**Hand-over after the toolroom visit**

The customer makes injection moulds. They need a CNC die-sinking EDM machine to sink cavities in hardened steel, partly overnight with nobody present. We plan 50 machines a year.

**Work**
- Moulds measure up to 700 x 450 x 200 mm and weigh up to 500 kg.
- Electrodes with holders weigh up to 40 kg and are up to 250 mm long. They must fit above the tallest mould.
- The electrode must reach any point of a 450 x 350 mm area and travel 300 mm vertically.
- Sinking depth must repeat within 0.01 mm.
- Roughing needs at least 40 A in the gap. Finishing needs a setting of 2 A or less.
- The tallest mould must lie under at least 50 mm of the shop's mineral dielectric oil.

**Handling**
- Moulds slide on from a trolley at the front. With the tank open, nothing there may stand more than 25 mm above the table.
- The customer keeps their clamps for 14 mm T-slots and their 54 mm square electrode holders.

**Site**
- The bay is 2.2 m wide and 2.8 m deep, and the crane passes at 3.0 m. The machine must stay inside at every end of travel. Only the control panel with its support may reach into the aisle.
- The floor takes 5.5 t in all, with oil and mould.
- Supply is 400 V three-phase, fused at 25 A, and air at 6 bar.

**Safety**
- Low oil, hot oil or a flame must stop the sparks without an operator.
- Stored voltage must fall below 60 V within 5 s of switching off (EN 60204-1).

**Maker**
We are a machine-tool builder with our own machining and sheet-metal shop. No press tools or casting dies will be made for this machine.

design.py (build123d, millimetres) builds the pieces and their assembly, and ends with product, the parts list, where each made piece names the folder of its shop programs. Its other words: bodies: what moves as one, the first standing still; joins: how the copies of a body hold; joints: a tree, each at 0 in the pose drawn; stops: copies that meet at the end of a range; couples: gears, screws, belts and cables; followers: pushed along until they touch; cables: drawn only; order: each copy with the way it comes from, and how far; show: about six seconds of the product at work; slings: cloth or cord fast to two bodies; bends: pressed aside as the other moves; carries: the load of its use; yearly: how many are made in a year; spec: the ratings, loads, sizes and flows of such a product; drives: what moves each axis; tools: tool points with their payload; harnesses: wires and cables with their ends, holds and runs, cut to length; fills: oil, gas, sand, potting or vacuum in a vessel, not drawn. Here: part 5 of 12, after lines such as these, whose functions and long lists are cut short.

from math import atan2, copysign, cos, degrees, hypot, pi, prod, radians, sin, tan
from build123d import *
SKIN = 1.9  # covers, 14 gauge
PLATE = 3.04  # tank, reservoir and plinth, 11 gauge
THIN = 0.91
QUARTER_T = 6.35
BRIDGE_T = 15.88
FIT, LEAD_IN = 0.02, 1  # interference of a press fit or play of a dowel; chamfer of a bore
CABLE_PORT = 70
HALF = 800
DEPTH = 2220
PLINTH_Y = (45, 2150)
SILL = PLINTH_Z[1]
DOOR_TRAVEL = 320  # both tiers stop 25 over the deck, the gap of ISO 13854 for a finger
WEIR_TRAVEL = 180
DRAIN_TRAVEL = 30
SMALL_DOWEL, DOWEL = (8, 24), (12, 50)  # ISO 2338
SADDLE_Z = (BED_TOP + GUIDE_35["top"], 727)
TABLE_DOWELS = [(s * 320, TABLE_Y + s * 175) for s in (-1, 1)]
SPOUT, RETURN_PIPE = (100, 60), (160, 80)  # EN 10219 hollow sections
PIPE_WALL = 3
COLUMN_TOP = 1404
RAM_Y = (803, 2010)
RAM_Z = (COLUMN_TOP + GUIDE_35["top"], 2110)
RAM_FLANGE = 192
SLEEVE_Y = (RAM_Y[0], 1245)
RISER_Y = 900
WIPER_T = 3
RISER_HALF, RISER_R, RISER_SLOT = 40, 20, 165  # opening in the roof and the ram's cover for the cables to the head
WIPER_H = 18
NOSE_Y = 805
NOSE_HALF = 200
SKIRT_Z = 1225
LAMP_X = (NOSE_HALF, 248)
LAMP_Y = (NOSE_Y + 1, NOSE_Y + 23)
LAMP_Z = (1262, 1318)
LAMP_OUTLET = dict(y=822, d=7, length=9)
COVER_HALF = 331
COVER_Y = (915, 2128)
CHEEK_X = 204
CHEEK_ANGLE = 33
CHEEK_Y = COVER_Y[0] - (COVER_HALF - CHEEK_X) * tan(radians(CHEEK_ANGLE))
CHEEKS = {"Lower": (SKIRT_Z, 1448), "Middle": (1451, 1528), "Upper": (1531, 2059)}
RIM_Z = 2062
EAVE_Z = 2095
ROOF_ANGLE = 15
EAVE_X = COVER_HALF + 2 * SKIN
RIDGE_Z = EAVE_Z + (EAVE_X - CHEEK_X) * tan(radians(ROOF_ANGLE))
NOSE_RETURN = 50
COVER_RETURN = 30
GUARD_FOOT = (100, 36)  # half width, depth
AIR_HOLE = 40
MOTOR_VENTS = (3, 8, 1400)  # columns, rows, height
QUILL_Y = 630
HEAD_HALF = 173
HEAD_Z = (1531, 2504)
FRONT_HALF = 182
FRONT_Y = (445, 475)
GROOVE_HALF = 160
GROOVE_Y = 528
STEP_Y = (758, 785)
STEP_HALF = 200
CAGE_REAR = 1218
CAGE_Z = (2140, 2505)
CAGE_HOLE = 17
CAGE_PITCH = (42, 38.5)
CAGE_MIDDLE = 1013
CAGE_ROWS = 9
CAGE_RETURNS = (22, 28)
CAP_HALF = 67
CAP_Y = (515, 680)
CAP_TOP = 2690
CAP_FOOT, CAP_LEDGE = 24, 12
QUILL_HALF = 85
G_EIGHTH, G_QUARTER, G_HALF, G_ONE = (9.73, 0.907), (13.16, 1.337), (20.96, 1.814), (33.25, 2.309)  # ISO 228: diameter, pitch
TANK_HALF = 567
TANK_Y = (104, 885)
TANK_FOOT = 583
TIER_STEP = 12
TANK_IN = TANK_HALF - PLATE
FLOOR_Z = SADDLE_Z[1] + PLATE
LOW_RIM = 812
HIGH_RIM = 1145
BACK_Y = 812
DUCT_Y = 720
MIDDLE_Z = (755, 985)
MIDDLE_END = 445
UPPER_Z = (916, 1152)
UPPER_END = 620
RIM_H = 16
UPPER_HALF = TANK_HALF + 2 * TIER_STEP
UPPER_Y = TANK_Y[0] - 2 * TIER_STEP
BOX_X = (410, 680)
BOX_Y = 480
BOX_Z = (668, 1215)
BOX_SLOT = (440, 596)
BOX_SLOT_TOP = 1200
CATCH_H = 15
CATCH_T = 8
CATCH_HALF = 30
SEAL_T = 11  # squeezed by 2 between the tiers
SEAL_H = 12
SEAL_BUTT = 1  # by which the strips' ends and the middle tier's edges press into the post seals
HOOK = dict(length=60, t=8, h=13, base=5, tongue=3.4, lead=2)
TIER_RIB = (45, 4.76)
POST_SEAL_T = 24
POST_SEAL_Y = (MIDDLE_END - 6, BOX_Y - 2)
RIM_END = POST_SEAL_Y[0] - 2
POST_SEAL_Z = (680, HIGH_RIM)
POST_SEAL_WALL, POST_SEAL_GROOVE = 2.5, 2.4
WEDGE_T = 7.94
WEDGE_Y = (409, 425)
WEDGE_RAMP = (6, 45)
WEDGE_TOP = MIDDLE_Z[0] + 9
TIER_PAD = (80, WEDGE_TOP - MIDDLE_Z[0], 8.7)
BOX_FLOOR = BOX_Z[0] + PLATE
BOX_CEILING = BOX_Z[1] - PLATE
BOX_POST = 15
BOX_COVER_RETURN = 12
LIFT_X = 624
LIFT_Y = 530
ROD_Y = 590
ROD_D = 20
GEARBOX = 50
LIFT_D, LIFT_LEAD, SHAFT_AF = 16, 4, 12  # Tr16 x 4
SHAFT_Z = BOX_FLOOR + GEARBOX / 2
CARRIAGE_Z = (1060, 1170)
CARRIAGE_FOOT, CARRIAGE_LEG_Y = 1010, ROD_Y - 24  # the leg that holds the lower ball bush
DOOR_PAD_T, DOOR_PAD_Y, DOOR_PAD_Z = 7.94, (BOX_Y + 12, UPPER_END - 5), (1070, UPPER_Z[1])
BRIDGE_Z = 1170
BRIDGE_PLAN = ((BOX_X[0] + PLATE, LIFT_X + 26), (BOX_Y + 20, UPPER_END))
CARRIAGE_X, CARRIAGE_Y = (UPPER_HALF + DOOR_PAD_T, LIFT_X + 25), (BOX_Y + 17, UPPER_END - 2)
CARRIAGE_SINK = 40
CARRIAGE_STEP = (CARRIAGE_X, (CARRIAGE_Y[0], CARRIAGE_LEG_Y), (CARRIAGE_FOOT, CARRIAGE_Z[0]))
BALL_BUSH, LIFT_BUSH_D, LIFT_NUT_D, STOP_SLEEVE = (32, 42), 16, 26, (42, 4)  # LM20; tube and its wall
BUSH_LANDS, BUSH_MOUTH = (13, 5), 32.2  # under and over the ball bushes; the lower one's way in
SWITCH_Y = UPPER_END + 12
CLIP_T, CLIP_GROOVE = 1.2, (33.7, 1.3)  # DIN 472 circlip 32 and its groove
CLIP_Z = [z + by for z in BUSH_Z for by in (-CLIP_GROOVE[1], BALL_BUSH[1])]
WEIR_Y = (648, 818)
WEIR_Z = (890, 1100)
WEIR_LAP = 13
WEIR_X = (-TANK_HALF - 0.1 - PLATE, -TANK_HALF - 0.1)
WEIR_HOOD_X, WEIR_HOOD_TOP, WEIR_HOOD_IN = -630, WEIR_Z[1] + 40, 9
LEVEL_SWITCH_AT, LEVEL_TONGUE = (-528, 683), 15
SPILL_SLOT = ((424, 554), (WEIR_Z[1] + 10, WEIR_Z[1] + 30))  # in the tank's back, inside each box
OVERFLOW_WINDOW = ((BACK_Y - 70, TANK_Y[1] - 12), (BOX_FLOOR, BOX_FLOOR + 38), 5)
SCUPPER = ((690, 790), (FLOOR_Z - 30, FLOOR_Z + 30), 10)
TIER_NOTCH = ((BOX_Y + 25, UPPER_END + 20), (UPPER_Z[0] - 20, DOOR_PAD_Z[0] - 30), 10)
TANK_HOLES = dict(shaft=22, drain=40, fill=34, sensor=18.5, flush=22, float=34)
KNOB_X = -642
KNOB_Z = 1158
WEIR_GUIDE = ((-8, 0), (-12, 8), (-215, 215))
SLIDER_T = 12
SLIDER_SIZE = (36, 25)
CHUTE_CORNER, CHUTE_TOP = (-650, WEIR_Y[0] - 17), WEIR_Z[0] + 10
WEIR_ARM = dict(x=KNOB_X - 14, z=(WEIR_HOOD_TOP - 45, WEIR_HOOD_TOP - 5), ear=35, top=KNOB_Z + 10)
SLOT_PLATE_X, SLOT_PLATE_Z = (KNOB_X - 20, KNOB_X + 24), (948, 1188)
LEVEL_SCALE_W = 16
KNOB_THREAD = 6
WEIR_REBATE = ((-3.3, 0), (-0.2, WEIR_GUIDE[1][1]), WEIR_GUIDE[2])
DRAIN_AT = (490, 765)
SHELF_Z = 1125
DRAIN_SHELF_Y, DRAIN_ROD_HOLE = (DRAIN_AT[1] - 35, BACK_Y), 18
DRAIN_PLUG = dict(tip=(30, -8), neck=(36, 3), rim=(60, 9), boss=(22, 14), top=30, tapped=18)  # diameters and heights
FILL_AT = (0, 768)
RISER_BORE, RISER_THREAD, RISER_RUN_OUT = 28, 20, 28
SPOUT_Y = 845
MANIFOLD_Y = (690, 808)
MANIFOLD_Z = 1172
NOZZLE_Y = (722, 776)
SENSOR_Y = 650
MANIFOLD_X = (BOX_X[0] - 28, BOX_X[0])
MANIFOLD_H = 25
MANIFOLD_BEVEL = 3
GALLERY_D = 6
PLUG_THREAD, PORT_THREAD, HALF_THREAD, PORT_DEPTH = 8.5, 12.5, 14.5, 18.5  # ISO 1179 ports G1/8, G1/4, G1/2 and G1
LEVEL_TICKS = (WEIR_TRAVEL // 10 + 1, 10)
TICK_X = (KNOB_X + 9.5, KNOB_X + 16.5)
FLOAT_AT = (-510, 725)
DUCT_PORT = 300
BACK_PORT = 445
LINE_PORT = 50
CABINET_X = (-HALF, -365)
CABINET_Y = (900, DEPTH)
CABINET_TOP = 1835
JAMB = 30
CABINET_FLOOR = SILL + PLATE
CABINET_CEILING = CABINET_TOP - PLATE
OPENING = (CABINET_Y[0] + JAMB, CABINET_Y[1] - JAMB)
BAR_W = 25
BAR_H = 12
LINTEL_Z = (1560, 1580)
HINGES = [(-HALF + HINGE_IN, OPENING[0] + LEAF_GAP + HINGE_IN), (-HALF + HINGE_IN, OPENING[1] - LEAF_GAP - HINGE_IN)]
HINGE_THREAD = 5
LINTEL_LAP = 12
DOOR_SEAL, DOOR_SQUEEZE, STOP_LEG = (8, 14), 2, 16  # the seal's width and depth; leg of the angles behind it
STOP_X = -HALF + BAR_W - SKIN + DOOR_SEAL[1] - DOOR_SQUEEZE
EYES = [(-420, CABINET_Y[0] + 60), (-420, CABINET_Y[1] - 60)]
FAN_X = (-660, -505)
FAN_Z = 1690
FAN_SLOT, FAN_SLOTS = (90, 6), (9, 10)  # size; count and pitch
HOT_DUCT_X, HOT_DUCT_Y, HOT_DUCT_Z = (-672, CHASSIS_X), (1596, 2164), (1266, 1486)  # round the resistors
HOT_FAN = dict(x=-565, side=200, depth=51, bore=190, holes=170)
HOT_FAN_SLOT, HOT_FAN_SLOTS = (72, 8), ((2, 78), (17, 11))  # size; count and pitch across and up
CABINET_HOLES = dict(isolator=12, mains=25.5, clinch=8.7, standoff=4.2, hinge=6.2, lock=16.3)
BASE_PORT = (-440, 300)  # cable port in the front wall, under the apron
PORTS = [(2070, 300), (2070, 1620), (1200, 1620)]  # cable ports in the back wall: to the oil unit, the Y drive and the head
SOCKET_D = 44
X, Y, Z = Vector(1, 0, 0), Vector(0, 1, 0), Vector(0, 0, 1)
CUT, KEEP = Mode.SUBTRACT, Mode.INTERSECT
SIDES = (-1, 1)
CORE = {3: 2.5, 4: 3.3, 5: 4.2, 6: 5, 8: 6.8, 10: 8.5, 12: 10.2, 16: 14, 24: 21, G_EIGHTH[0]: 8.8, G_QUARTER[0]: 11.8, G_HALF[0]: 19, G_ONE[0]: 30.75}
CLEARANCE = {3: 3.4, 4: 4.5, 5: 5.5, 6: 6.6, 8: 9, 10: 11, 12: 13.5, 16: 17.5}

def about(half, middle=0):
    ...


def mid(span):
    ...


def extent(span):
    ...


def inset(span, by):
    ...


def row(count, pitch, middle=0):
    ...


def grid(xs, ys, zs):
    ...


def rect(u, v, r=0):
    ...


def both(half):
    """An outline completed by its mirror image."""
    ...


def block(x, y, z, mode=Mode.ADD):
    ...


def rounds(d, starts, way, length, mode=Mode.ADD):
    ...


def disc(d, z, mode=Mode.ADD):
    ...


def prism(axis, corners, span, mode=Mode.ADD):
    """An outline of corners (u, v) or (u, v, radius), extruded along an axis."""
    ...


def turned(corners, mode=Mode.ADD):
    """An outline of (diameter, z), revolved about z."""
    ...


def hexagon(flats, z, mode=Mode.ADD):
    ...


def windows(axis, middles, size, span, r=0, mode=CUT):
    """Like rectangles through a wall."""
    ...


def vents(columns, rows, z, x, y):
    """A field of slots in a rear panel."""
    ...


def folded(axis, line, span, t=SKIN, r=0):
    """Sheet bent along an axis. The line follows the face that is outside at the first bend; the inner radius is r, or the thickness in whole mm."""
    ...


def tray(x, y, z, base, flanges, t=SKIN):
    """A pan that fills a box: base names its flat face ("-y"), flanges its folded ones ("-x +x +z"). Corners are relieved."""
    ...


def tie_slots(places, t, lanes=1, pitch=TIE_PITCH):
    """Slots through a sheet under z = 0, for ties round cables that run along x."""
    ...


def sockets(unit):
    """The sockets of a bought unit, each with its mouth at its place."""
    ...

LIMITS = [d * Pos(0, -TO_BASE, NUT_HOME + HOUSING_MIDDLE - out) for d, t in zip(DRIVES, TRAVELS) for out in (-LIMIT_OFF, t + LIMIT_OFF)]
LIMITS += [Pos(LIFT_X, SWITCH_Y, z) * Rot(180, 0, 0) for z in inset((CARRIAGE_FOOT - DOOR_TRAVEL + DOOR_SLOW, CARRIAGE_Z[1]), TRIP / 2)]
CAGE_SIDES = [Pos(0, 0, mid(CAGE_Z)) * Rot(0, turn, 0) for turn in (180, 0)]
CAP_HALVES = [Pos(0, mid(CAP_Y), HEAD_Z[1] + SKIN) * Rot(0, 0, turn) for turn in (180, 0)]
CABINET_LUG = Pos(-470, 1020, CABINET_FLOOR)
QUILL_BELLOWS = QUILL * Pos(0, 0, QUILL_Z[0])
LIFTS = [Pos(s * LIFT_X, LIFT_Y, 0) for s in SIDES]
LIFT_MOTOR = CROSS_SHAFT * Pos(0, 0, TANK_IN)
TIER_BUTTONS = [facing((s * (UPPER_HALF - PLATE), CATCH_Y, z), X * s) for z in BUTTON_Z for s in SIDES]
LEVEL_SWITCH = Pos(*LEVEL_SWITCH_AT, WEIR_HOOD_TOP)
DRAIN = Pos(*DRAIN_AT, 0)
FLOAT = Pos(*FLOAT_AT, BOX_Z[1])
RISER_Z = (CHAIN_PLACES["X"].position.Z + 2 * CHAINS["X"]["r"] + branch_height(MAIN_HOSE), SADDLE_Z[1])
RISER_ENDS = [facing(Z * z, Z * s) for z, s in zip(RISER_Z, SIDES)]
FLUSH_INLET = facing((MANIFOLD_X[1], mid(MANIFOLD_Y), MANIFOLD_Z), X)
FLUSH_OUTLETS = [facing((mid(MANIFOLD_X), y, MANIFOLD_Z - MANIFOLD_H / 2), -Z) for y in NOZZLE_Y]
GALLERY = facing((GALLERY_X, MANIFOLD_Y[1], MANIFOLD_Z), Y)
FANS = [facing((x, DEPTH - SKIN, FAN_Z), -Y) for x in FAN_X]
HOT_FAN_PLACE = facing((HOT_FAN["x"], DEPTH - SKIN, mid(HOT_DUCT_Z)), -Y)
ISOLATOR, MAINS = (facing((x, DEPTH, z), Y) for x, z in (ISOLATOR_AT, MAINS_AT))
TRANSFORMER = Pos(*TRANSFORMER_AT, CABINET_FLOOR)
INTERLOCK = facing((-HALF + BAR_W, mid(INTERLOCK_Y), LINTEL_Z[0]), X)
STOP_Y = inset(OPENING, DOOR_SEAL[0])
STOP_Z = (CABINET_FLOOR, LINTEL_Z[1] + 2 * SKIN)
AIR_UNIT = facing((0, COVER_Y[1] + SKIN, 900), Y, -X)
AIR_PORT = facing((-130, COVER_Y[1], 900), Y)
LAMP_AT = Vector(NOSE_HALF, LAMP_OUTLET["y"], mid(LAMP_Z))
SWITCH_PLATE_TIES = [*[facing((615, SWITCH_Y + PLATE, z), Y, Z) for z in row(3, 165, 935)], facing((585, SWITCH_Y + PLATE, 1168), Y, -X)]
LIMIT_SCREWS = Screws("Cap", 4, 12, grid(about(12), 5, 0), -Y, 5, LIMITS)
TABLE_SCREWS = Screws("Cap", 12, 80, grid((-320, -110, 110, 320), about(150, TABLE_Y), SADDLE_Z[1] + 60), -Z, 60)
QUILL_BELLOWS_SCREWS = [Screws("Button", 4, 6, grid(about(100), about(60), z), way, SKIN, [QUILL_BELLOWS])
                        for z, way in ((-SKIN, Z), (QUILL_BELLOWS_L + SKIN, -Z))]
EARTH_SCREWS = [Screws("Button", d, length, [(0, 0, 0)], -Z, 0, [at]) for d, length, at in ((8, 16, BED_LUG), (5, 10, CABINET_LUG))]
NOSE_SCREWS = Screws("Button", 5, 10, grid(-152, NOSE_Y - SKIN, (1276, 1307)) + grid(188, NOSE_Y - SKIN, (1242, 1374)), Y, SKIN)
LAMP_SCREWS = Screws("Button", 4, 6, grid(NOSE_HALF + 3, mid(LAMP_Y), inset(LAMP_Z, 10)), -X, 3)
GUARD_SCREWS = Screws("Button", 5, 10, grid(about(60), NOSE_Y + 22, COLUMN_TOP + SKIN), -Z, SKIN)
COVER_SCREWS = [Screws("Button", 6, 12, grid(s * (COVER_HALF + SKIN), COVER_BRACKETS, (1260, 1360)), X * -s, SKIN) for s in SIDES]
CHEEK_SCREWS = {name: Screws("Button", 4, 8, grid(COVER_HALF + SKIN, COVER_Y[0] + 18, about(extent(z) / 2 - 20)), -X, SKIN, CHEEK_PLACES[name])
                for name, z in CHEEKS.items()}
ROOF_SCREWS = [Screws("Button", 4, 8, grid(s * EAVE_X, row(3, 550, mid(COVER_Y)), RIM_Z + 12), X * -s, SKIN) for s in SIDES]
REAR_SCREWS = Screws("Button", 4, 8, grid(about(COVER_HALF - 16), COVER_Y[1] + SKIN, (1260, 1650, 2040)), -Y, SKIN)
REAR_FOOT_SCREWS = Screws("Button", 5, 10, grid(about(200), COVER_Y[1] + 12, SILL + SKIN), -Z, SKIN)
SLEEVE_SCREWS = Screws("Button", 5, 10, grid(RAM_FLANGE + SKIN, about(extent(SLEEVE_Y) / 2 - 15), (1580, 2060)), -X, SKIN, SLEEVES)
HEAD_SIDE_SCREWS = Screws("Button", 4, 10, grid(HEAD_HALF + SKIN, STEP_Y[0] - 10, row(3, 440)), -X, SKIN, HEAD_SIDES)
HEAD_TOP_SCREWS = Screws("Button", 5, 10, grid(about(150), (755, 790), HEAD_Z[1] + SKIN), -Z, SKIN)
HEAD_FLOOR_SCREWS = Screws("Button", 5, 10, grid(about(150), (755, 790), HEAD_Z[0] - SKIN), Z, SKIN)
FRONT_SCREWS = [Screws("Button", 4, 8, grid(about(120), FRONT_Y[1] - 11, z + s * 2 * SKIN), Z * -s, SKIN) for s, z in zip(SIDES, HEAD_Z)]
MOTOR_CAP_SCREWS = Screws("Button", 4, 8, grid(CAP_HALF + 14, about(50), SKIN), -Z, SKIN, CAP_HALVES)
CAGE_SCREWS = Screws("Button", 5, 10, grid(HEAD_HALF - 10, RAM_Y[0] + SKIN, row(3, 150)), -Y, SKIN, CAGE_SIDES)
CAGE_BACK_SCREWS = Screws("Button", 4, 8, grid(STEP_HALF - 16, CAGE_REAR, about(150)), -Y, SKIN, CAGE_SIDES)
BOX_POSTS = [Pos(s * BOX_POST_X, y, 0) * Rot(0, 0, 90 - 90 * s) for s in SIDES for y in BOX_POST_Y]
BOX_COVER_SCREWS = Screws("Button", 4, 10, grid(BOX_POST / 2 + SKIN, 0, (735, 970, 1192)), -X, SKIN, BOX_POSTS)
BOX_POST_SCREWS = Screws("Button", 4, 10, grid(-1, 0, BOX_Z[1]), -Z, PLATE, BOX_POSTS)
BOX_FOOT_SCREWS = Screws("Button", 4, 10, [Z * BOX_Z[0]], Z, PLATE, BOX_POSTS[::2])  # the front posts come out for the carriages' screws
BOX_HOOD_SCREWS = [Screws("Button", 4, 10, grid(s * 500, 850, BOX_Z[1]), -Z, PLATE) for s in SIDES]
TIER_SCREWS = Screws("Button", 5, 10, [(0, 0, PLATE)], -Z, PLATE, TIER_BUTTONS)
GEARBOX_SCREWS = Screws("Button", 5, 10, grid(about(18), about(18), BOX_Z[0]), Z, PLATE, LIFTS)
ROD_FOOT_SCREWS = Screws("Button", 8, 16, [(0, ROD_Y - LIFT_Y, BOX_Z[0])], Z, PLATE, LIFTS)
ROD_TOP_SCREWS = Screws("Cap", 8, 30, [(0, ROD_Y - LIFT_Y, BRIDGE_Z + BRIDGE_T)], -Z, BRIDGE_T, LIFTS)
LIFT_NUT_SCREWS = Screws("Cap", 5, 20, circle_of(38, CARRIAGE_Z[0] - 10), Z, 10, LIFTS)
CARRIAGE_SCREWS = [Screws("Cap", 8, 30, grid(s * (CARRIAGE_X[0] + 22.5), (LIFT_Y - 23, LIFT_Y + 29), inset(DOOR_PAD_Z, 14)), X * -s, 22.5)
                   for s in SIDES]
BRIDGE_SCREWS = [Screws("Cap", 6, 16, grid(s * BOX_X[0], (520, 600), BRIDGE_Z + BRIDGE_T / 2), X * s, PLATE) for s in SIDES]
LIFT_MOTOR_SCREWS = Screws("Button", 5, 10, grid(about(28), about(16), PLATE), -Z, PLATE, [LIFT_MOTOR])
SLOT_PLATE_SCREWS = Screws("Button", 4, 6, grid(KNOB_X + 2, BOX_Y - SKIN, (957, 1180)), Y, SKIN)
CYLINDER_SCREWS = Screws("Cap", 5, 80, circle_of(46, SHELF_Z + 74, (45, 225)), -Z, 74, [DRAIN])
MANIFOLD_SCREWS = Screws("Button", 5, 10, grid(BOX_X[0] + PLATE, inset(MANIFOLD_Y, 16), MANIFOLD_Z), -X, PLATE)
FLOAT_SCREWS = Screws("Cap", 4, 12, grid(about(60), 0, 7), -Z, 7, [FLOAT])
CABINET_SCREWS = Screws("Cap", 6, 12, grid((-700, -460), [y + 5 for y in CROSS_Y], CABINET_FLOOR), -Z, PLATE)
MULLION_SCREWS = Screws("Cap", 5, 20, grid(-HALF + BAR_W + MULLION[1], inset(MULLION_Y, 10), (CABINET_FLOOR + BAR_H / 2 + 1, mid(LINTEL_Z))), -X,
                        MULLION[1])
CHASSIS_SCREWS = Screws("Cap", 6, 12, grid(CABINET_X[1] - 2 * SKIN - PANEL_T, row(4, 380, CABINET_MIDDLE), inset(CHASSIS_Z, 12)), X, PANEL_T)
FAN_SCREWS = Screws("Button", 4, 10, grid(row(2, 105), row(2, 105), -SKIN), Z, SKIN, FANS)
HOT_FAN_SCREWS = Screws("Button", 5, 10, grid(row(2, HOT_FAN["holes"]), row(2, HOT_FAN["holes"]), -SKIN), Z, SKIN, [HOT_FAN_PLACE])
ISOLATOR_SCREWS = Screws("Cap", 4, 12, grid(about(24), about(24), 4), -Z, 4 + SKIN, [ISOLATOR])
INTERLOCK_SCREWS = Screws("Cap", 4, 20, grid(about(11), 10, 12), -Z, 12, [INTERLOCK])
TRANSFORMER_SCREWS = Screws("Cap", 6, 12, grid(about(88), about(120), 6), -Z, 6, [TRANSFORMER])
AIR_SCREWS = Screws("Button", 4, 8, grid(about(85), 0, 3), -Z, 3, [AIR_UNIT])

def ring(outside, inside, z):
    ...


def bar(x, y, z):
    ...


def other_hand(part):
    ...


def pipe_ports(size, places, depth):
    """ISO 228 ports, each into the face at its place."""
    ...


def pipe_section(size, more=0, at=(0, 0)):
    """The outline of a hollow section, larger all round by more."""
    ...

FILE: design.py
# Covers of the column
def make_nose_cover():
    front = NOSE_Y - SKIN
    with BuildPart() as p:
        folded(Z, both([(NOSE_HALF, front + NOSE_RETURN), (NOSE_HALF, front)]), (SKIRT_Z, COLUMN_TOP - 3))
        NOSE_SCREWS.clear()
        LAMP_SCREWS.tap()
        rounds(LAMP_OUTLET["d"] + 1, [LAMP_AT], -X, SKIN, CUT)  # behind the lamp
    return p.part

def make_work_lamp():
    with BuildPart() as p:
        prism(Y, rect(LAMP_X, LAMP_Z, 2), LAMP_Y)
        prism(Y, rect(inset(LAMP_X, 5), inset(LAMP_Z, 5), 3), (LAMP_Y[0], LAMP_Y[0] + 1), CUT)  # lens
        rounds(LAMP_OUTLET["d"], [LAMP_AT], -X, LAMP_OUTLET["length"])  # angled outlet of its lead
        LAMP_SCREWS.clear(sink=extent(LAMP_X))
    return p.part


def make_rail_guard():
    front, top = NOSE_Y - SKIN, RAM_Z[0] - 2
    with BuildPart() as p:
        folded(X, [(front, top), (front, COLUMN_TOP), (NOSE_Y + GUARD_FOOT[1], COLUMN_TOP)], about(GUARD_FOOT[0]))
        block(about(NOSE_HALF), (front, NOSE_Y), (COLUMN_TOP + 5, top))
        GUARD_SCREWS.clear()
    return p.part


def make_ram_wiper():
    return bar(about(NOSE_HALF - 2), (NOSE_Y, NOSE_Y + WIPER_T), (RAM_Z[0] - WIPER_H, RAM_Z[0]))


def make_column_cover_right():
    outer = COVER_HALF + SKIN
    with BuildPart() as p:
        folded(Z, [(outer, COVER_Y[0]), (outer, COVER_Y[1]), (COVER_HALF - COVER_RETURN, COVER_Y[1])], (SKIRT_Z, EAVE_Z - 5))
        COVER_SCREWS[1].clear()
        for screws in CHEEK_SCREWS.values():
            screws.clear(screws.places[1:])
        ROOF_SCREWS[1].tap()
        REAR_SCREWS.tap()
    return p.part


def make_column_cover_left():
    with BuildPart() as p:
        add(other_hand(make_column_cover_right()))
        rounds(CABLE_PORT, [(-COVER_HALF, *at) for at in PORTS[1:]], -X, SKIN, CUT)  # cables from the cabinet
    return p.part


def make_cheek(name):
    with BuildPart() as p:
        folded(Z, [(COVER_HALF, COVER_Y[0] + COVER_RETURN), (COVER_HALF, COVER_Y[0]), (CHEEK_X, CHEEK_Y)], about(extent(CHEEKS[name]) / 2))
        CHEEK_SCREWS[name].tap()
    return p.part


def make_column_roof():
    with BuildPart() as p:
        folded(Y, both([(EAVE_X, RIM_Z), (EAVE_X, EAVE_Z), (CHEEK_X, RIDGE_Z)]), (CHEEK_Y, COVER_Y[1] + SKIN))
        for s, screws in zip(SIDES, ROOF_SCREWS):  # the corners follow the cheeks
            prism(Z, [(s * (CHEEK_X + 1), CHEEK_Y), (s * (COVER_HALF - 1), COVER_Y[0] - 1), (s * EAVE_X, COVER_Y[0] - 1), (s * EAVE_X, CHEEK_Y)],
                  (RIM_Z, RIDGE_Z), CUT)
            screws.clear()
        prism(Z, rect(about(RISER_HALF), (CHEEK_Y - RISER_HALF, RISER_Y + RISER_HALF), RISER_R), (RIM_Z, RIDGE_Z), CUT)  # cables
    return p.part


def make_roof_gable():
    run = COVER_HALF - CHEEK_X - 1
    width, top = run / cos(radians(CHEEK_ANGLE)), RIDGE_Z - SKIN / cos(radians(ROOF_ANGLE)) - 0.15
    with BuildPart() as p:
        prism(Y, [(0, RIM_Z), (width, RIM_Z), (width, top - run * tan(radians(ROOF_ANGLE))), (0, top)], about(SKIN / 2))
    return p.part


def make_column_back():
    y = (COVER_Y[1], COVER_Y[1] + SKIN)
    with BuildPart() as p:
        folded(X, [(y[0], RIM_Z), (y[0], SILL), (PLINTH_Y[1], SILL)], about(COVER_HALF))
        prism(Y, both([(COVER_HALF, RIM_Z), (COVER_HALF, EAVE_Z - 3), (CHEEK_X, RIDGE_Z - 4)]), y)
        vents(*MOTOR_VENTS, 0, y)
        REAR_SCREWS.clear()
        REAR_FOOT_SCREWS.clear()
        AIR_SCREWS.tap([AIR_UNIT])
        rounds(AIR_HOLE, [AIR_PORT.position], Y, SKIN, CUT)
    return p.part


def make_ram_cover():
    outer, top = RAM_FLANGE + SKIN, RAM_Z[1] + 6
    with BuildPart() as p:
        folded(Y, [(outer, HEAD_Z[0]), (outer, top), (0.25, top)], about(extent(SLEEVE_Y) / 2))
        prism(Z, rect(about(RISER_HALF), about(RISER_SLOT), RISER_R), (RAM_Z[1], top), CUT)  # cables up to the head
        SLEEVE_SCREWS.clear()
    return p.part


# Covers of the head
def make_head_front():
    with BuildPart() as p:
        tray(about(FRONT_HALF), FRONT_Y, inset(HEAD_Z, -2 * SKIN), "-y", "-x +x -z +z")
        for screws in FRONT_SCREWS:
            screws.clear()
    return p.part


def make_head_side():
    outer = HEAD_HALF + SKIN
    with BuildPart() as p:
        folded(Z, [(STEP_HALF, STEP_Y[1]), (STEP_HALF, STEP_Y[0]), (outer, STEP_Y[0]), (outer, GROOVE_Y), (GROOVE_HALF, GROOVE_Y),
                   (GROOVE_HALF, FRONT_Y[0] + 6)], about(extent(HEAD_Z) / 2 + 1.5))
        HEAD_SIDE_SCREWS.clear()
    return p.part


def head_plate(z):
    narrow = GROOVE_HALF - SKIN - 0.5
    prism(Z, both([(narrow, FRONT_Y[0] + 6), (narrow, GROOVE_Y + 5), (HEAD_HALF - 0.5, GROOVE_Y + 5), (HEAD_HALF - 0.5, RAM_Y[0] - 1)]), z)


def make_head_top():
    z = (HEAD_Z[1], HEAD_Z[1] + SKIN)
    with BuildPart() as p:
        head_plate(z)
        prism(Z, rect(about(CAP_HALF - CAP_LEDGE), inset(CAP_Y, 5), 5), z, CUT)
        HEAD_TOP_SCREWS.clear()
        FRONT_SCREWS[1].tap()
        MOTOR_CAP_SCREWS.tap(CAP_HALVES)
    return p.part


def make_head_floor():
    z = (HEAD_Z[0] - SKIN, HEAD_Z[0])
    with BuildPart() as p:
        head_plate(z)
        prism(Z, rect(about(QUILL_HALF + 4), about(QUILL_HALF + 4, QUILL_Y), 8), z, CUT)
        HEAD_FLOOR_SCREWS.clear()
        QUILL_BELLOWS_SCREWS[1].clear([QUILL_BELLOWS])
        FRONT_SCREWS[0].tap()
    return p.part


def make_motor_cap_half():
    half, top = extent(CAP_Y) / 2, CAP_TOP - HEAD_Z[1] - 2 * SKIN
    with BuildPart() as p:
        folded(Z, [(CAP_HALF, half), (CAP_HALF, -half), (SKIN - CAP_HALF, -half)], (5, top))
        folded(Y, [(CAP_HALF - SKIN, top), (CAP_HALF - SKIN, 0), (CAP_HALF + CAP_FOOT, 0)], about(half - CAP_LEDGE))  # foot
        MOTOR_CAP_SCREWS.clear()
    return p.part


def make_motor_cap_lid():
    with BuildPart() as p:
        prism(Z, rect(about(CAP_HALF), CAP_Y, 2), (CAP_TOP - SKIN, CAP_TOP))
    return p.part


def make_perforated_cover():
    rear = CAGE_REAR - SKIN
    with BuildPart() as p:
        folded(Z, [(HEAD_HALF - CAGE_RETURNS[0], RAM_Y[0]), (STEP_HALF, RAM_Y[0]), (STEP_HALF, rear), (STEP_HALF - CAGE_RETURNS[1], rear)],
               about(extent(CAGE_Z) / 2))
        windows(X, [(y, z) for y in row(CAGE_ROWS, CAGE_PITCH[0], CAGE_MIDDLE) for z in row(CAGE_ROWS, CAGE_PITCH[1])], (CAGE_HOLE, CAGE_HOLE),
                (STEP_HALF - SKIN, STEP_HALF))
        CAGE_SCREWS.clear()
        CAGE_BACK_SCREWS.tap()
    return p.part


def make_head_back():
    with BuildPart() as p:
        block(about(STEP_HALF - 3), (CAGE_REAR - SKIN, CAGE_REAR), CAGE_Z)
        CAGE_BACK_SCREWS.clear(CAGE_SIDES)
    return p.part


# Work tank
def tank_u(out, end):
    """The plan of the tank's front and sides, so far outside the fixed wall."""
    return both([(TANK_HALF + out, end), (TANK_HALF + out, TANK_Y[0] - out)])


def make_tank_wall():
    left, top = (-TANK_HALF, -TANK_IN), BOX_CEILING
    with BuildPart() as p:
        folded(Z, tank_u(0, TANK_Y[1]), (TANK_FOOT, top), PLATE)
        prism(X, [(TANK_Y[0], LOW_RIM), (MIDDLE_END, LOW_RIM), (MIDDLE_END, HIGH_RIM), (BACK_Y, HIGH_RIM), (BACK_Y, top), (TANK_Y[0], top)],
              about(TANK_HALF), CUT)
        # weir notch, and the way back into the duct
        block(left, inset(WEIR_Y, WEIR_LAP), (WEIR_Z[1] - WEIR_TRAVEL - 5, HIGH_RIM), CUT)
        prism(X, rect(*OVERFLOW_WINDOW), left, CUT)
        rounds(TANK_HOLES["shaft"], [(-TANK_HALF, LIFT_Y, SHAFT_Z)], X, 2 * TANK_HALF, CUT)
        LIFT_MOTOR_SCREWS.clear([LIFT_MOTOR])
    return p.part


def make_tank_floor():  # bare where it lies between saddle and table
    with BuildPart() as p:
        prism(Z, both([(TANK_IN, BACK_Y + PLATE), (TANK_IN, TANK_Y[0] + PLATE, 3)]), (SADDLE_Z[1], FLOOR_Z))
        rounds(TANK_HOLES["drain"], [(*DRAIN_AT, FLOOR_Z)], -Z, PLATE, CUT)
        rounds(TANK_HOLES["fill"], [(*FILL_AT, FLOOR_Z)], -Z, PLATE, CUT)
        TABLE_SCREWS.clear()
        rounds(CLEARANCE[DOWEL[0]], [(*at, FLOOR_Z) for at in TABLE_DOWELS], -Z, PLATE, CUT)
    return p.part


def make_tank_back():
    with BuildPart() as p:
        folded(X, [(BACK_Y, FLOOR_Z), (BACK_Y, BOX_CEILING), (TANK_Y[1], BOX_CEILING)], about(TANK_IN), PLATE)
        rounds(LINE_PORT, grid(about(BACK_PORT), BACK_Y, MANIFOLD_Z), Y, PLATE, CUT)  # lines, above the oil
        # with the weir at its top, these and the weir pass the pump's 100 l/min 20 under the rim
        windows(Y, [(s * mid(SPILL_SLOT[0]), mid(SPILL_SLOT[1])) for s in SIDES], [extent(span) for span in SPILL_SLOT], (BACK_Y, BACK_Y + PLATE), 3)
        for screws in BOX_HOOD_SCREWS:
            screws.tap()
    return p.part


def make_tank_duct():  # the double wall that leads the oil to the spout
    with BuildPart() as p:
        folded(X, [(DUCT_Y, SADDLE_Z[1]), (DUCT_Y, TANK_FOOT), (TANK_Y[1], TANK_FOOT), (TANK_Y[1], BOX_CEILING - PLATE)], about(TANK_IN), PLATE)
        prism(Z, pipe_section(SPOUT, -PIPE_WALL, (0, SPOUT_Y)), (TANK_FOOT, TANK_FOOT + PLATE), CUT)
        rounds(SOCKET_D + 0.2, [(*FILL_AT, TANK_FOOT)], Z, PLATE, CUT)
        rounds(LINE_PORT, grid(about(DUCT_PORT), DUCT_Y, SHAFT_Z), Y, PLATE, CUT)  # lines
    return p.part


def fill_socket_section():
    (low, top), (lower, upper), d = RISER_Z, inset(RISER_Z, RISER_RUN_OUT), CORE[G_ONE[0]]
    return [(d, low), (SOCKET_D, low), (SOCKET_D, top), (d, top), (d, upper), (RISER_BORE, upper), (RISER_BORE, lower), (d, lower)]


def make_fill_socket():  # reaches down to the level of the X chain, so that the hose meets it straight; ISO 228 G1 at both ends
    with BuildPart() as p:
        turned(fill_socket_section())
        pipe_ports(G_ONE, RISER_ENDS, RISER_THREAD)
    return p.part


def make_check_valve():  # keeps the tank from running back, and spreads the jet
    with BuildPart() as p:
        disc(G_ONE[0], (-16, 0))
        hexagon(41, (0, 8))
        turned([(0, 8), (40, 8), (40, 42, 3), (0, 42)])
        disc(25, (-16, 32), CUT)
        for way in (X, Y):
            rounds(16, [Z * 20 - way * 20], way, 40, CUT)
    return p.part


def make_middle_tier():
    with BuildPart() as p:
        folded(Z, tank_u(TIER_STEP, MIDDLE_END), MIDDLE_Z, PLATE)
    return p.part


def make_upper_tier():
    with BuildPart() as p:
        folded(Z, tank_u(2 * TIER_STEP, UPPER_END), UPPER_Z, PLATE)
        block(about(UPPER_HALF), (UPPER_Y, RIM_END), (UPPER_Z[1] - RIM_H, UPPER_Z[1]), CUT)
        prism(X, rect(*TIER_NOTCH), about(UPPER_HALF), CUT)  # clears the cross shaft
        TIER_SCREWS.clear(TIER_BUTTONS)
    return p.part


# Oil and seals press 0.55 N/mm on the middle tier and 0.3 on the upper one. The hooks hold each tier's foot to the wall inside it, and the rib
# holds the middle tier's head, so that the gap at a seal opens by less than 0.5 of the 2 that it is squeezed.
def make_tier_rib():
    (width, t), half, front, end = TIER_RIB, TANK_HALF + TIER_STEP, TANK_Y[0] - TIER_STEP, RIM_END
    with BuildPart() as p:
        prism(Z, both([(half - width, front + width, 20), (half - width, end, 20), (half, end), (half, front, 2 * PLATE)]), (MIDDLE_Z[1], MIDDLE_Z[1] + t))
    return p.part


def hook_rebate():
    return about(HOOK["length"] / 2), (0, HOOK["t"] - HOOK["tongue"]), (HOOK["base"], HOOK["h"])


def make_tier_hook():
    with BuildPart() as p:
        block(about(HOOK["length"] / 2), (0, HOOK["t"]), (0, HOOK["h"]))
        block(*hook_rebate(), CUT)
        chamfer(p.faces().sort_by(Axis.Z)[-1].edges().sort_by(Axis.Y)[0], HOOK["lead"])
    return p.part


def make_door_pad():  # takes the carriage's screws
    with BuildPart() as p:
        prism(X, rect(DOOR_PAD_Y, DOOR_PAD_Z, 4), (UPPER_HALF, CARRIAGE_X[0]))
        CARRIAGE_SCREWS[1].tap()
    return p.part


def make_front_rim():
    return bar(about(UPPER_HALF + 1), (UPPER_Y - 1, UPPER_Y + 9), (-RIM_H, 0))


def make_side_rim():
    return bar(about(5), (UPPER_Y + 9, RIM_END), (-RIM_H, 0))


def make_catch_bar():
    return bar(about(CATCH_T / 2), about(CATCH_HALF), (0, CATCH_H))


def make_tier_button():  # guides the upper tier and lifts the middle one
    return ring(CATCH_H, 5, (-CATCH_T, 0))


def make_tier_pad():  # guides the middle tier on the fixed wall
    return bar(about(TIER_PAD[0] / 2), about(TIER_PAD[1] / 2), (0, TIER_PAD[2]))


def make_tier_seal(out):
    half, front, end = TANK_HALF + out, TANK_Y[0] - out, POST_SEAL_Y[0] + SEAL_BUTT
    with BuildPart() as p:
        prism(Z, both([(half, front, 3 + PLATE), (half, end), (half + SEAL_T, end), (half + SEAL_T, front - SEAL_T, 4)]), (0, SEAL_H))
    return p.part


def post_seal_section(wall=0):
    """The middle tier's end runs in a groove, whose lips bear on its two faces."""
    (left, right), (front, back) = about(POST_SEAL_T / 2 - wall), inset(POST_SEAL_Y, wall)
    (a, b), floor = about(POST_SEAL_GROOVE / 2 + wall, -PLATE / 2), MIDDLE_END - SEAL_BUTT + wall
    return [(left, front), (a, front), (a, floor), (b, floor), (b, front), (right, front), (right, back), (left, back)]


def make_post_seal():
    with BuildPart() as p:
        prism(Z, post_seal_section(), POST_SEAL_Z)
        prism(Z, post_seal_section(POST_SEAL_WALL), POST_SEAL_Z, CUT)  # hollow, so that the tiers squeeze it lightly
    return p.part


def make_tier_wedge():  # draws the rising middle tier on its seals, and holds it against the oil
    (front, back), foot = WEDGE_Y, POST_SEAL_Z[0]
    with BuildPart() as p:
        prism(X, [(front, foot), (back - WEDGE_RAMP[0], foot), (back, foot + WEDGE_RAMP[1]), (back, WEDGE_TOP), (front, WEDGE_TOP)],
              about(WEDGE_T / 2))
    return p.part


def make_tier_shoe():
    with BuildPart() as p:
        prism(X, rect((WEDGE_Y[1] + 0.2, POST_SEAL_Y[0] - 0.5), (MIDDLE_Z[0], WEDGE_TOP), 2), about(WEDGE_T / 2))
    return p.part


# Side boxes
def make_box_wall_left():
    with BuildPart() as p:
        add(other_hand(box_wall()))
    return p.part


def box_wall():
    x = (BOX_X[0], BOX_X[0] + PLATE)
    with BuildPart() as p:
        prism(X, [(BOX_Y + PLATE, FLOOR_Z), (BACK_Y, FLOOR_Z), (BACK_Y, BOX_CEILING), (BOX_Y + PLATE, BOX_CEILING, 4)], x)
        prism(X, rect(*SCUPPER), x, CUT)  # lets the last oil through
        rounds(TANK_HOLES["sensor"], [(x[0], SENSOR_Y, MANIFOLD_Z)], X, PLATE, CUT)
        BRIDGE_SCREWS[1].clear()
    return p.part


def make_box_wall_right():
    with BuildPart() as p:
        add(box_wall())
        MANIFOLD_SCREWS.clear()
        rounds(TANK_HOLES["flush"], [(BOX_X[0], mid(MANIFOLD_Y), MANIFOLD_Z)], X, PLATE, CUT)
    return p.part


def make_box_tray_right():
    with BuildPart() as p:
        folded(X, [(BOX_Y + PLATE, BOX_Z[0]), (TANK_Y[1], BOX_Z[0]), (TANK_Y[1], BOX_CEILING)], (TANK_HALF, BOX_X[1]), PLATE)
        block((TANK_HALF, BOX_SLOT[1]), (BOX_Y, UPPER_END + 8), (BOX_Z[0], BOX_FLOOR), CUT)
        GEARBOX_SCREWS.clear(LIFTS[1:])
        ROD_FOOT_SCREWS.clear(LIFTS[1:])
        BOX_FOOT_SCREWS.clear(BOX_FOOT_SCREWS.places[1:])
    return p.part


def make_box_tray_left():
    return other_hand(make_box_tray_right())


def make_box_hood_right():
    y = (BOX_Y, BOX_Y + PLATE)
    with BuildPart() as p:
        folded(X, [(BOX_Y, BOX_Z[0]), (BOX_Y, BOX_Z[1]), (TANK_Y[1], BOX_Z[1])], (BOX_X[0], BOX_X[1] - 2), PLATE)
        block(BOX_SLOT, y, (BOX_Z[0], BOX_SLOT_TOP), CUT)
        block((BOX_X[0], BOX_SLOT[0]), y, (BOX_Z[0], FLOOR_Z + 5), CUT)
        BOX_POST_SCREWS.clear(BOX_POSTS[2:])
        BOX_HOOD_SCREWS[1].clear()
    return p.part


def knob_slot(y):
    windows(Y, [(KNOB_X, KNOB_Z - WEIR_TRAVEL / 2)], (7, WEIR_TRAVEL + 6), y, 3)


def make_box_hood_left():
    with BuildPart() as p:
        add(other_hand(make_box_hood_right()))
        knob_slot((BOX_Y, BOX_Y + PLATE))
        rounds(TANK_HOLES["float"], [(*FLOAT_AT, BOX_CEILING)], Z, PLATE, CUT)
        SLOT_PLATE_SCREWS.tap()
        FLOAT_SCREWS.tap([FLOAT])
    return p.part


def make_box_cover_right():
    outer = BOX_X[1] + SKIN
    with BuildPart() as p:
        folded(Z, [(outer, TANK_Y[1]), (outer, BOX_Y - SKIN), (outer - BOX_COVER_RETURN, BOX_Y - SKIN)], BOX_Z)
        BOX_COVER_SCREWS.clear(BOX_POSTS[2:])
    return p.part


def make_box_cover_left():
    return other_hand(make_box_cover_right())


def make_box_post():
    with BuildPart() as p:
        block(about(BOX_POST / 2), about(BOX_POST / 2), (BOX_FLOOR, BOX_CEILING))
        BOX_COVER_SCREWS.tap()
        BOX_POST_SCREWS.tap()
        BOX_FOOT_SCREWS.tap()
    return p.part


# Door lift; what is alike on both sides stands about the lift screw's axis
def make_lift_bridge_right():
    with BuildPart() as p:
        block(*BRIDGE_PLAN, (BRIDGE_Z, BRIDGE_Z + BRIDGE_T))
        rounds(LIFT_BUSH_D, [(LIFT_X, LIFT_Y, BRIDGE_Z)], Z, BRIDGE_T, CUT)
        ROD_TOP_SCREWS.clear(LIFTS[1:])
        BRIDGE_SCREWS[1].tap()
    return p.part


def make_lift_bridge_left():
    return other_hand(make_lift_bridge_right())


def make_lift_carriage_right():
    """The door's overhang and its seals' drag give 70 N m a side: 700 N on each ball bush, and a third of what the four screws hold by friction."""
    z = (CARRIAGE_FOOT, CARRIAGE_Z[1])
    with BuildPart() as p:
        block(CARRIAGE_X, CARRIAGE_Y, z)
        block(*CARRIAGE_STEP, CUT)
        rounds(LIFT_NUT_D, [(LIFT_X, LIFT_Y, CARRIAGE_Z[0])], Z, extent(CARRIAGE_Z), CUT)
        rounds(BALL_BUSH[0] + FIT, [(LIFT_X, ROD_Y, z[0])], Z, extent(z), CUT)  # H7 seat of two LM20, each between two circlips
        rounds(BUSH_MOUTH, [(LIFT_X, ROD_Y, z[0])], Z, BUSH_LANDS[0], CUT)
        rounds(CLIP_GROOVE[0], grid(LIFT_X, ROD_Y, CLIP_Z), Z, CLIP_GROOVE[1], CUT)
        CARRIAGE_SCREWS[1].clear(sink=CARRIAGE_SINK)
        LIFT_NUT_SCREWS.tap(LIFTS[1:])
    return p.part


def make_lift_carriage_left():
    return other_hand(make_lift_carriage_right())


def make_guide_rod():
    with BuildPart() as p:
        rounds(ROD_D, [(0, ROD_Y - LIFT_Y, BOX_FLOOR)], Z, BRIDGE_Z - BOX_FLOOR)
        ROD_FOOT_SCREWS.tap()
        ROD_TOP_SCREWS.tap()
    return p.part


def make_stop_sleeve():
    return ring(STOP_SLEEVE[0], STOP_SLEEVE[0] - 2 * STOP_SLEEVE[1], (BOX_FLOOR, CARRIAGE_FOOT - DOOR_TRAVEL))


def make_switch_plate():
    """Carries the two switches that see the carriage at the ends of its travel."""
    with BuildPart() as p:
        block((TANK_HALF, CARRIAGE_X[1]), (SWITCH_Y, SWITCH_Y + PLATE), (BOX_FLOOR, BRIDGE_Z + BRIDGE_T))
        LIMIT_SCREWS.tap(LIMITS[6:])
        tie_slots(SWITCH_PLATE_TIES, PLATE)
    return p.part


def make_lift_screw():
    with BuildPart() as p:
        hexagon(10, (SHAFT_Z + 11, SHAFT_Z + 27))
        disc(LIFT_D, (SHAFT_Z + 27, BRIDGE_Z - 0.2))
        disc(11.95, (BRIDGE_Z - 1, BRIDGE_Z + BRIDGE_T))
    return p.part


def make_lift_nut():
    z = CARRIAGE_Z[0]
    with BuildPart() as p:
        turned([(LIFT_D + 0.1, z - 10), (48, z - 10), (48, z), (LIFT_NUT_D - 0.1, z), (LIFT_NUT_D - 0.1, z + 30), (LIFT_D + 0.1, z + 30)])
        LIFT_NUT_SCREWS.clear()
    return p.part


def make_gearbox():
    with BuildPart() as p:
        prism(Z, rect(about(GEARBOX / 2), about(GEARBOX / 2), 3), about(GEARBOX / 2, SHAFT_Z))
        rounds(20.1, [(-GEARBOX / 2, 0, SHAFT_Z)], X, GEARBOX, CUT)
        disc(20.1, (SHAFT_Z + 2, SHAFT_Z + GEARBOX / 2), CUT)
        GEARBOX_SCREWS.tap()
    return p.part


def make_hollow_shaft(flats, z):
    with BuildPart() as p:
        disc(20, z)
        hexagon(flats, z, CUT)
    return p.part


def make_cross_shaft():
    with BuildPart() as p:
        hexagon(SHAFT_AF, about(LIFT_X + GEARBOX / 2))
    return p.part


def make_lift_motor():
    with BuildPart() as p:
        prism(Z, rect(about(38), (-62, 27), 8), (-50, 0))
        rounds(60, [(38, -32, -32)], X, 135)
        disc(20.1, (-50, 0), CUT)
        sockets("Lift motor")
        LIFT_MOTOR_SCREWS.tap()
    return p.part


def make_lift_motor_shaft():
    with BuildPart() as p:
        disc(20, (-51, 0))
        disc(25, (-65, -51))
        hexagon(SHAFT_AF, (-65, 0), CUT)
        rounds(5, [(0, 0, -58)], -Y, 13, CUT)
    return p.part


# Weir
def make_overflow_chute():
    (x, front), back = CHUTE_CORNER, TANK_Y[1] - PLATE
    with BuildPart() as p:
        folded(Z, [(-TANK_HALF, front), (x, front), (x, back)], (BOX_FLOOR, CHUTE_TOP))
        prism(X, [(back - 2, BOX_FLOOR), (back, BOX_FLOOR), (back, BOX_FLOOR + 2)], about(2 * SKIN, x), CUT)
    return p.part


def make_weir_guide():
    with BuildPart() as p:
        block(*WEIR_GUIDE)
        block(*WEIR_REBATE, CUT)
    return p.part

def make_weir():
    return bar(WEIR_X, WEIR_Y, WEIR_Z)


def make_weir_hood():  # leads what comes over the weir down into the chute; its tongue carries the level switch
    (x, y), top = LEVEL_SWITCH_AT, (WEIR_HOOD_TOP, WEIR_HOOD_TOP + SKIN)
    (front, back), tip = about(LEVEL_TONGUE, y), x + LEVEL_TONGUE
    with BuildPart() as p:
        tray((WEIR_HOOD_X, WEIR_X[0]), inset(WEIR_Y, WEIR_HOOD_IN), (WEIR_Z[0], top[1]), "-x", "-y +y +z")
        prism(Z, [(WEIR_X[0], front), (tip, front, 8), (tip, back, 8), (WEIR_X[0], back)], top)
        rounds(CLEARANCE[10], [LEVEL_SWITCH.position], Z, SKIN, CUT)
    return p.part


def make_level_switch():  # opens when the oil falls 15 under a weir's crest
    trip = WEIR_Z[1] - 15 - WEIR_HOOD_TOP
    with BuildPart() as p:
        disc(10, (0, 18))
        hexagon(14, (-5, 0))
        disc(8, (trip - 24, 0))
        disc(28, about(14, trip))
        sockets("Level switch")
    return p.part


def make_weir_arm():
    x, front = WEIR_ARM["x"], BOX_Y + PLATE + SLIDER_T
    with BuildPart() as p:
        folded(Z, [(WEIR_HOOD_X, mid(WEIR_Y)), (x, mid(WEIR_Y)), (x, front)], WEIR_ARM["z"], PLATE, 4)
        block((x, x + PLATE), (front, front + WEIR_ARM["ear"]), (WEIR_ARM["z"][1], WEIR_ARM["top"]))
    return p.part


def make_weir_slider():
    with BuildPart() as p:
        block(about(SLIDER_SIZE[0] / 2, KNOB_X), (BOX_Y + PLATE, BOX_Y + PLATE + SLIDER_T), about(SLIDER_SIZE[1] / 2, KNOB_Z))
        rounds(KNOB_THREAD, [(KNOB_X, BOX_Y + PLATE, KNOB_Z)], Y, SLIDER_T, CUT)
    return p.part


def make_weir_knob():
    with BuildPart() as p:
        turned([(0, -16), (6, -16), (6, 0), (12, 0), (12, 10), (23, 10), (24, 10.5), (24, 14.5), (23, 15), (0, 15)])
    return p.part


def make_slot_plate():
    y = (BOX_Y - SKIN, BOX_Y)
    with BuildPart() as p:
        prism(Y, rect(SLOT_PLATE_X, SLOT_PLATE_Z, 2), y)
        knob_slot(y)
        SLOT_PLATE_SCREWS.clear()
    return p.part


def level_ticks():
    return row(*LEVEL_TICKS, KNOB_Z - WEIR_TRAVEL / 2)


def make_level_scale():
    face = BOX_Y - SKIN - THIN
    with BuildPart() as p:
        block((SLOT_PLATE_X[1] - LEVEL_SCALE_W, SLOT_PLATE_X[1]), (face, face + THIN), inset((KNOB_Z - WEIR_TRAVEL, KNOB_Z), -LEVEL_SCALE_W / 2))
        windows(Y, [(mid(TICK_X), z) for z in level_ticks()], (extent(TICK_X), 0.5), (face, face + 0.3))
    return p.part


# Drain; about its axis
def make_drain_shelf():
    with BuildPart() as p:
        block((BOX_X[0] + PLATE, TANK_IN), DRAIN_SHELF_Y, (SHELF_Z - QUARTER_T, SHELF_Z))
        rounds(DRAIN_ROD_HOLE, [(*DRAIN_AT, SHELF_Z)], -Z, QUARTER_T, CUT)
        CYLINDER_SCREWS.tap([DRAIN])
    return p.part


def make_drain_cylinder():
    with BuildPart() as p:
        prism(Z, rect(about(23.5), about(23.5), 5), (SHELF_Z, SHELF_Z + 74))
        disc(12.1, (SHELF_Z, SHELF_Z + 30 + DRAIN_TRAVEL), CUT)
        sockets("Drain cylinder")
        CYLINDER_SCREWS.clear()
    return p.part


def make_drain_piston():
    end = SHELF_Z - DRAIN_TRAVEL - 12
    with BuildPart() as p:
        disc(12, (end, SHELF_Z + 30))
        disc(8, (end, end + 16), CUT)
    return p.part


def drain_plug_section():
    tip, neck, rim, boss, top, tapped = DRAIN_PLUG.values()
    return [(0, tip[1]), tip, (neck[0], 0), neck, (rim[0], neck[1]), rim, boss, (boss[0], top),
            (8, top), (8, top - tapped), (CORE[8], top - tapped), (CORE[8], rim[1]), (0, rim[1])]


def make_drain_plug():
    with BuildPart() as p:
        turned(drain_plug_section())
    return p.part


def make_drain_stem():
    with BuildPart() as p:
        disc(8, (-350, 0))
    return p.part


# Fittings of the tank
def make_flush_manifold():
    with BuildPart() as p:
        block(MANIFOLD_X, MANIFOLD_Y, about(MANIFOLD_H / 2, MANIFOLD_Z))
        chamfer(p.faces().sort_by(Axis.X)[0].edges(), MANIFOLD_BEVEL)
        # ISO 228 G1/4 inlet behind and two outlets below, joined by a gallery with a G1/8 plug
        pipe_ports(G_QUARTER, [FLUSH_INLET, *FLUSH_OUTLETS], PORT_THREAD)
        pipe_ports(G_EIGHTH, [GALLERY], PLUG_THREAD)
        with Locations(FLUSH_INLET, *FLUSH_OUTLETS):
            disc(CORE[G_QUARTER[0]], (-PORT_DEPTH, 0), CUT)
        with Locations(GALLERY):
            disc(CORE[G_EIGHTH[0]], (-PORT_THREAD, 0), CUT)
            disc(GALLERY_D, (NOZZLE_Y[0] - MANIFOLD_Y[1], 0), CUT)
        MANIFOLD_SCREWS.tap()
    return p.part


def make_flush_nozzle():
    with BuildPart() as p:
        with BuildLine(Plane.XZ):
            FilletPolyline((0, -30), (0, -220), (190, -270), radius=90)
        with BuildSketch(Plane.XY.offset(-30)):
            Circle(8)
            Circle(3, mode=CUT)
        sweep()
        hexagon(17, (-30, 0))
        disc(G_QUARTER[0], (0, 9))
        disc(6, (-30, 9), CUT)
    return p.part


def make_float_switch():
    with BuildPart() as p:
        prism(Z, rect(about(70), about(25), 3), (0, 30))
        disc(8, (FLOOR_Z + 10 - BOX_Z[1], 0))  # stem, and the float that tells when the tank is empty
        disc(28, about(15, FLOOR_Z + 35 - BOX_Z[1]))
        FLOAT_SCREWS.clear(sink=25)
    return p.part


def make_wall_fitting(bore):
    """Flame sensor or extinguisher nozzle with an M18 x 1 neck."""
    with BuildPart() as p:
        disc(18, (-30, 16))
        hexagon(24, (0, 5))
        disc(bore, (13, 16), CUT)
    return p.part


def make_flame_sensor():
    with BuildPart() as p:
        add(make_wall_fitting(12))
        sockets("Flame sensor")
    return p.part


# Electrical cabinet
def cabinet_end(y, inward):
    folded(Z, [(CABINET_X[0], y + inward * JAMB), (CABINET_X[0], y), (CABINET_X[1], y), (CABINET_X[1], y + inward * JAMB)],
           (CABINET_FLOOR, CABINET_CEILING))


def make_cabinet_front():
    with BuildPart() as p:
        cabinet_end(CABINET_Y[0], 1)
        rounds(CABLE_PORT, [(BASE_PORT[0], CABINET_Y[0], BASE_PORT[1])], Y, SKIN, CUT)
    return p.part


def make_cabinet_rear():
    with BuildPart() as p:
        cabinet_end(DEPTH, -1)
        # fans, main switch and mains gland
        windows(Y, [(x, z) for x in FAN_X for z in row(*FAN_SLOTS, FAN_Z)], FAN_SLOT, (DEPTH - SKIN, DEPTH), 2)
        rounds(CABINET_HOLES["isolator"], [ISOLATOR.position], -Y, SKIN, CUT)
        rounds(CABINET_HOLES["mains"], [MAINS.position], -Y, SKIN, CUT)
        columns, rows = (row(*pattern, middle) for pattern, middle in zip(HOT_FAN_SLOTS, (HOT_FAN["x"], mid(HOT_DUCT_Z))))
        windows(Y, [(x, z) for x in columns for z in rows], HOT_FAN_SLOT, (DEPTH - SKIN, DEPTH), 2)
        FAN_SCREWS.clear(FANS)
        HOT_FAN_SCREWS.clear([HOT_FAN_PLACE])
        ISOLATOR_SCREWS.clear([ISOLATOR])
    return p.part


def make_cabinet_back():
    x = CABINET_X[1] - 2 * SKIN
    with BuildPart() as p:
        block((x, x + SKIN), inset(CABINET_Y, 5), (CABINET_FLOOR, CABINET_CEILING))
        rounds(CABLE_PORT, [(x, *at) for at in PORTS], X, SKIN, CUT)
        rounds(CABINET_HOLES["clinch"], [(x, h.Y, h.Z) for h in CHASSIS_SCREWS.heads], X, SKIN, CUT)  # clinch nuts M6
    return p.part


def make_cabinet_floor():
    with BuildPart() as p:
        prism(Z, rect(CABINET_X, CABINET_Y, 4), (SILL, CABINET_FLOOR))
        CABINET_SCREWS.clear()
        EARTH_SCREWS[1].tap([CABINET_LUG])
        TRANSFORMER_SCREWS.tap([TRANSFORMER])
    return p.part


def make_cabinet_roof():
    with BuildPart() as p:
        prism(Z, rect(CABINET_X, CABINET_Y, 4), (CABINET_CEILING, CABINET_TOP))
        rounds(CLEARANCE[10], [(*at, CABINET_CEILING) for at in EYES], Z, PLATE, CUT)
    return p.part


def door_bar(z, hinge_face, way):
    with BuildPart() as p:
        block((-HALF, -HALF + BAR_W), OPENING, z)
        rounds(HINGE_THREAD, [(*at, hinge_face) for at in HINGES], way, extent(z), CUT)
        MULLION_SCREWS.tap()
        INTERLOCK_SCREWS.tap([INTERLOCK])
    return p.part


def make_cabinet_sill():
    return door_bar((CABINET_FLOOR, CABINET_FLOOR + BAR_H), CABINET_FLOOR + BAR_H, -Z)


def make_cabinet_lintel():
    with BuildPart() as p:
        add(door_bar(LINTEL_Z, LINTEL_Z[0], Z))
        for ends in zip(OPENING, inset(OPENING, -LINTEL_LAP)):  # laps behind the jambs
            block((-HALF + SKIN, -HALF + BAR_W), ends, LINTEL_Z)
    return p.part


def make_jamb_stop():  # carries the door's seal
    wall = extent(CABINET_Y) / 2 - SKIN
    with BuildPart() as p:
        folded(Z, [(STOP_X + STOP_LEG, wall), (STOP_X, wall), (STOP_X, extent(STOP_Y) / 2)], about(extent(STOP_Z) / 2))
    return p.part
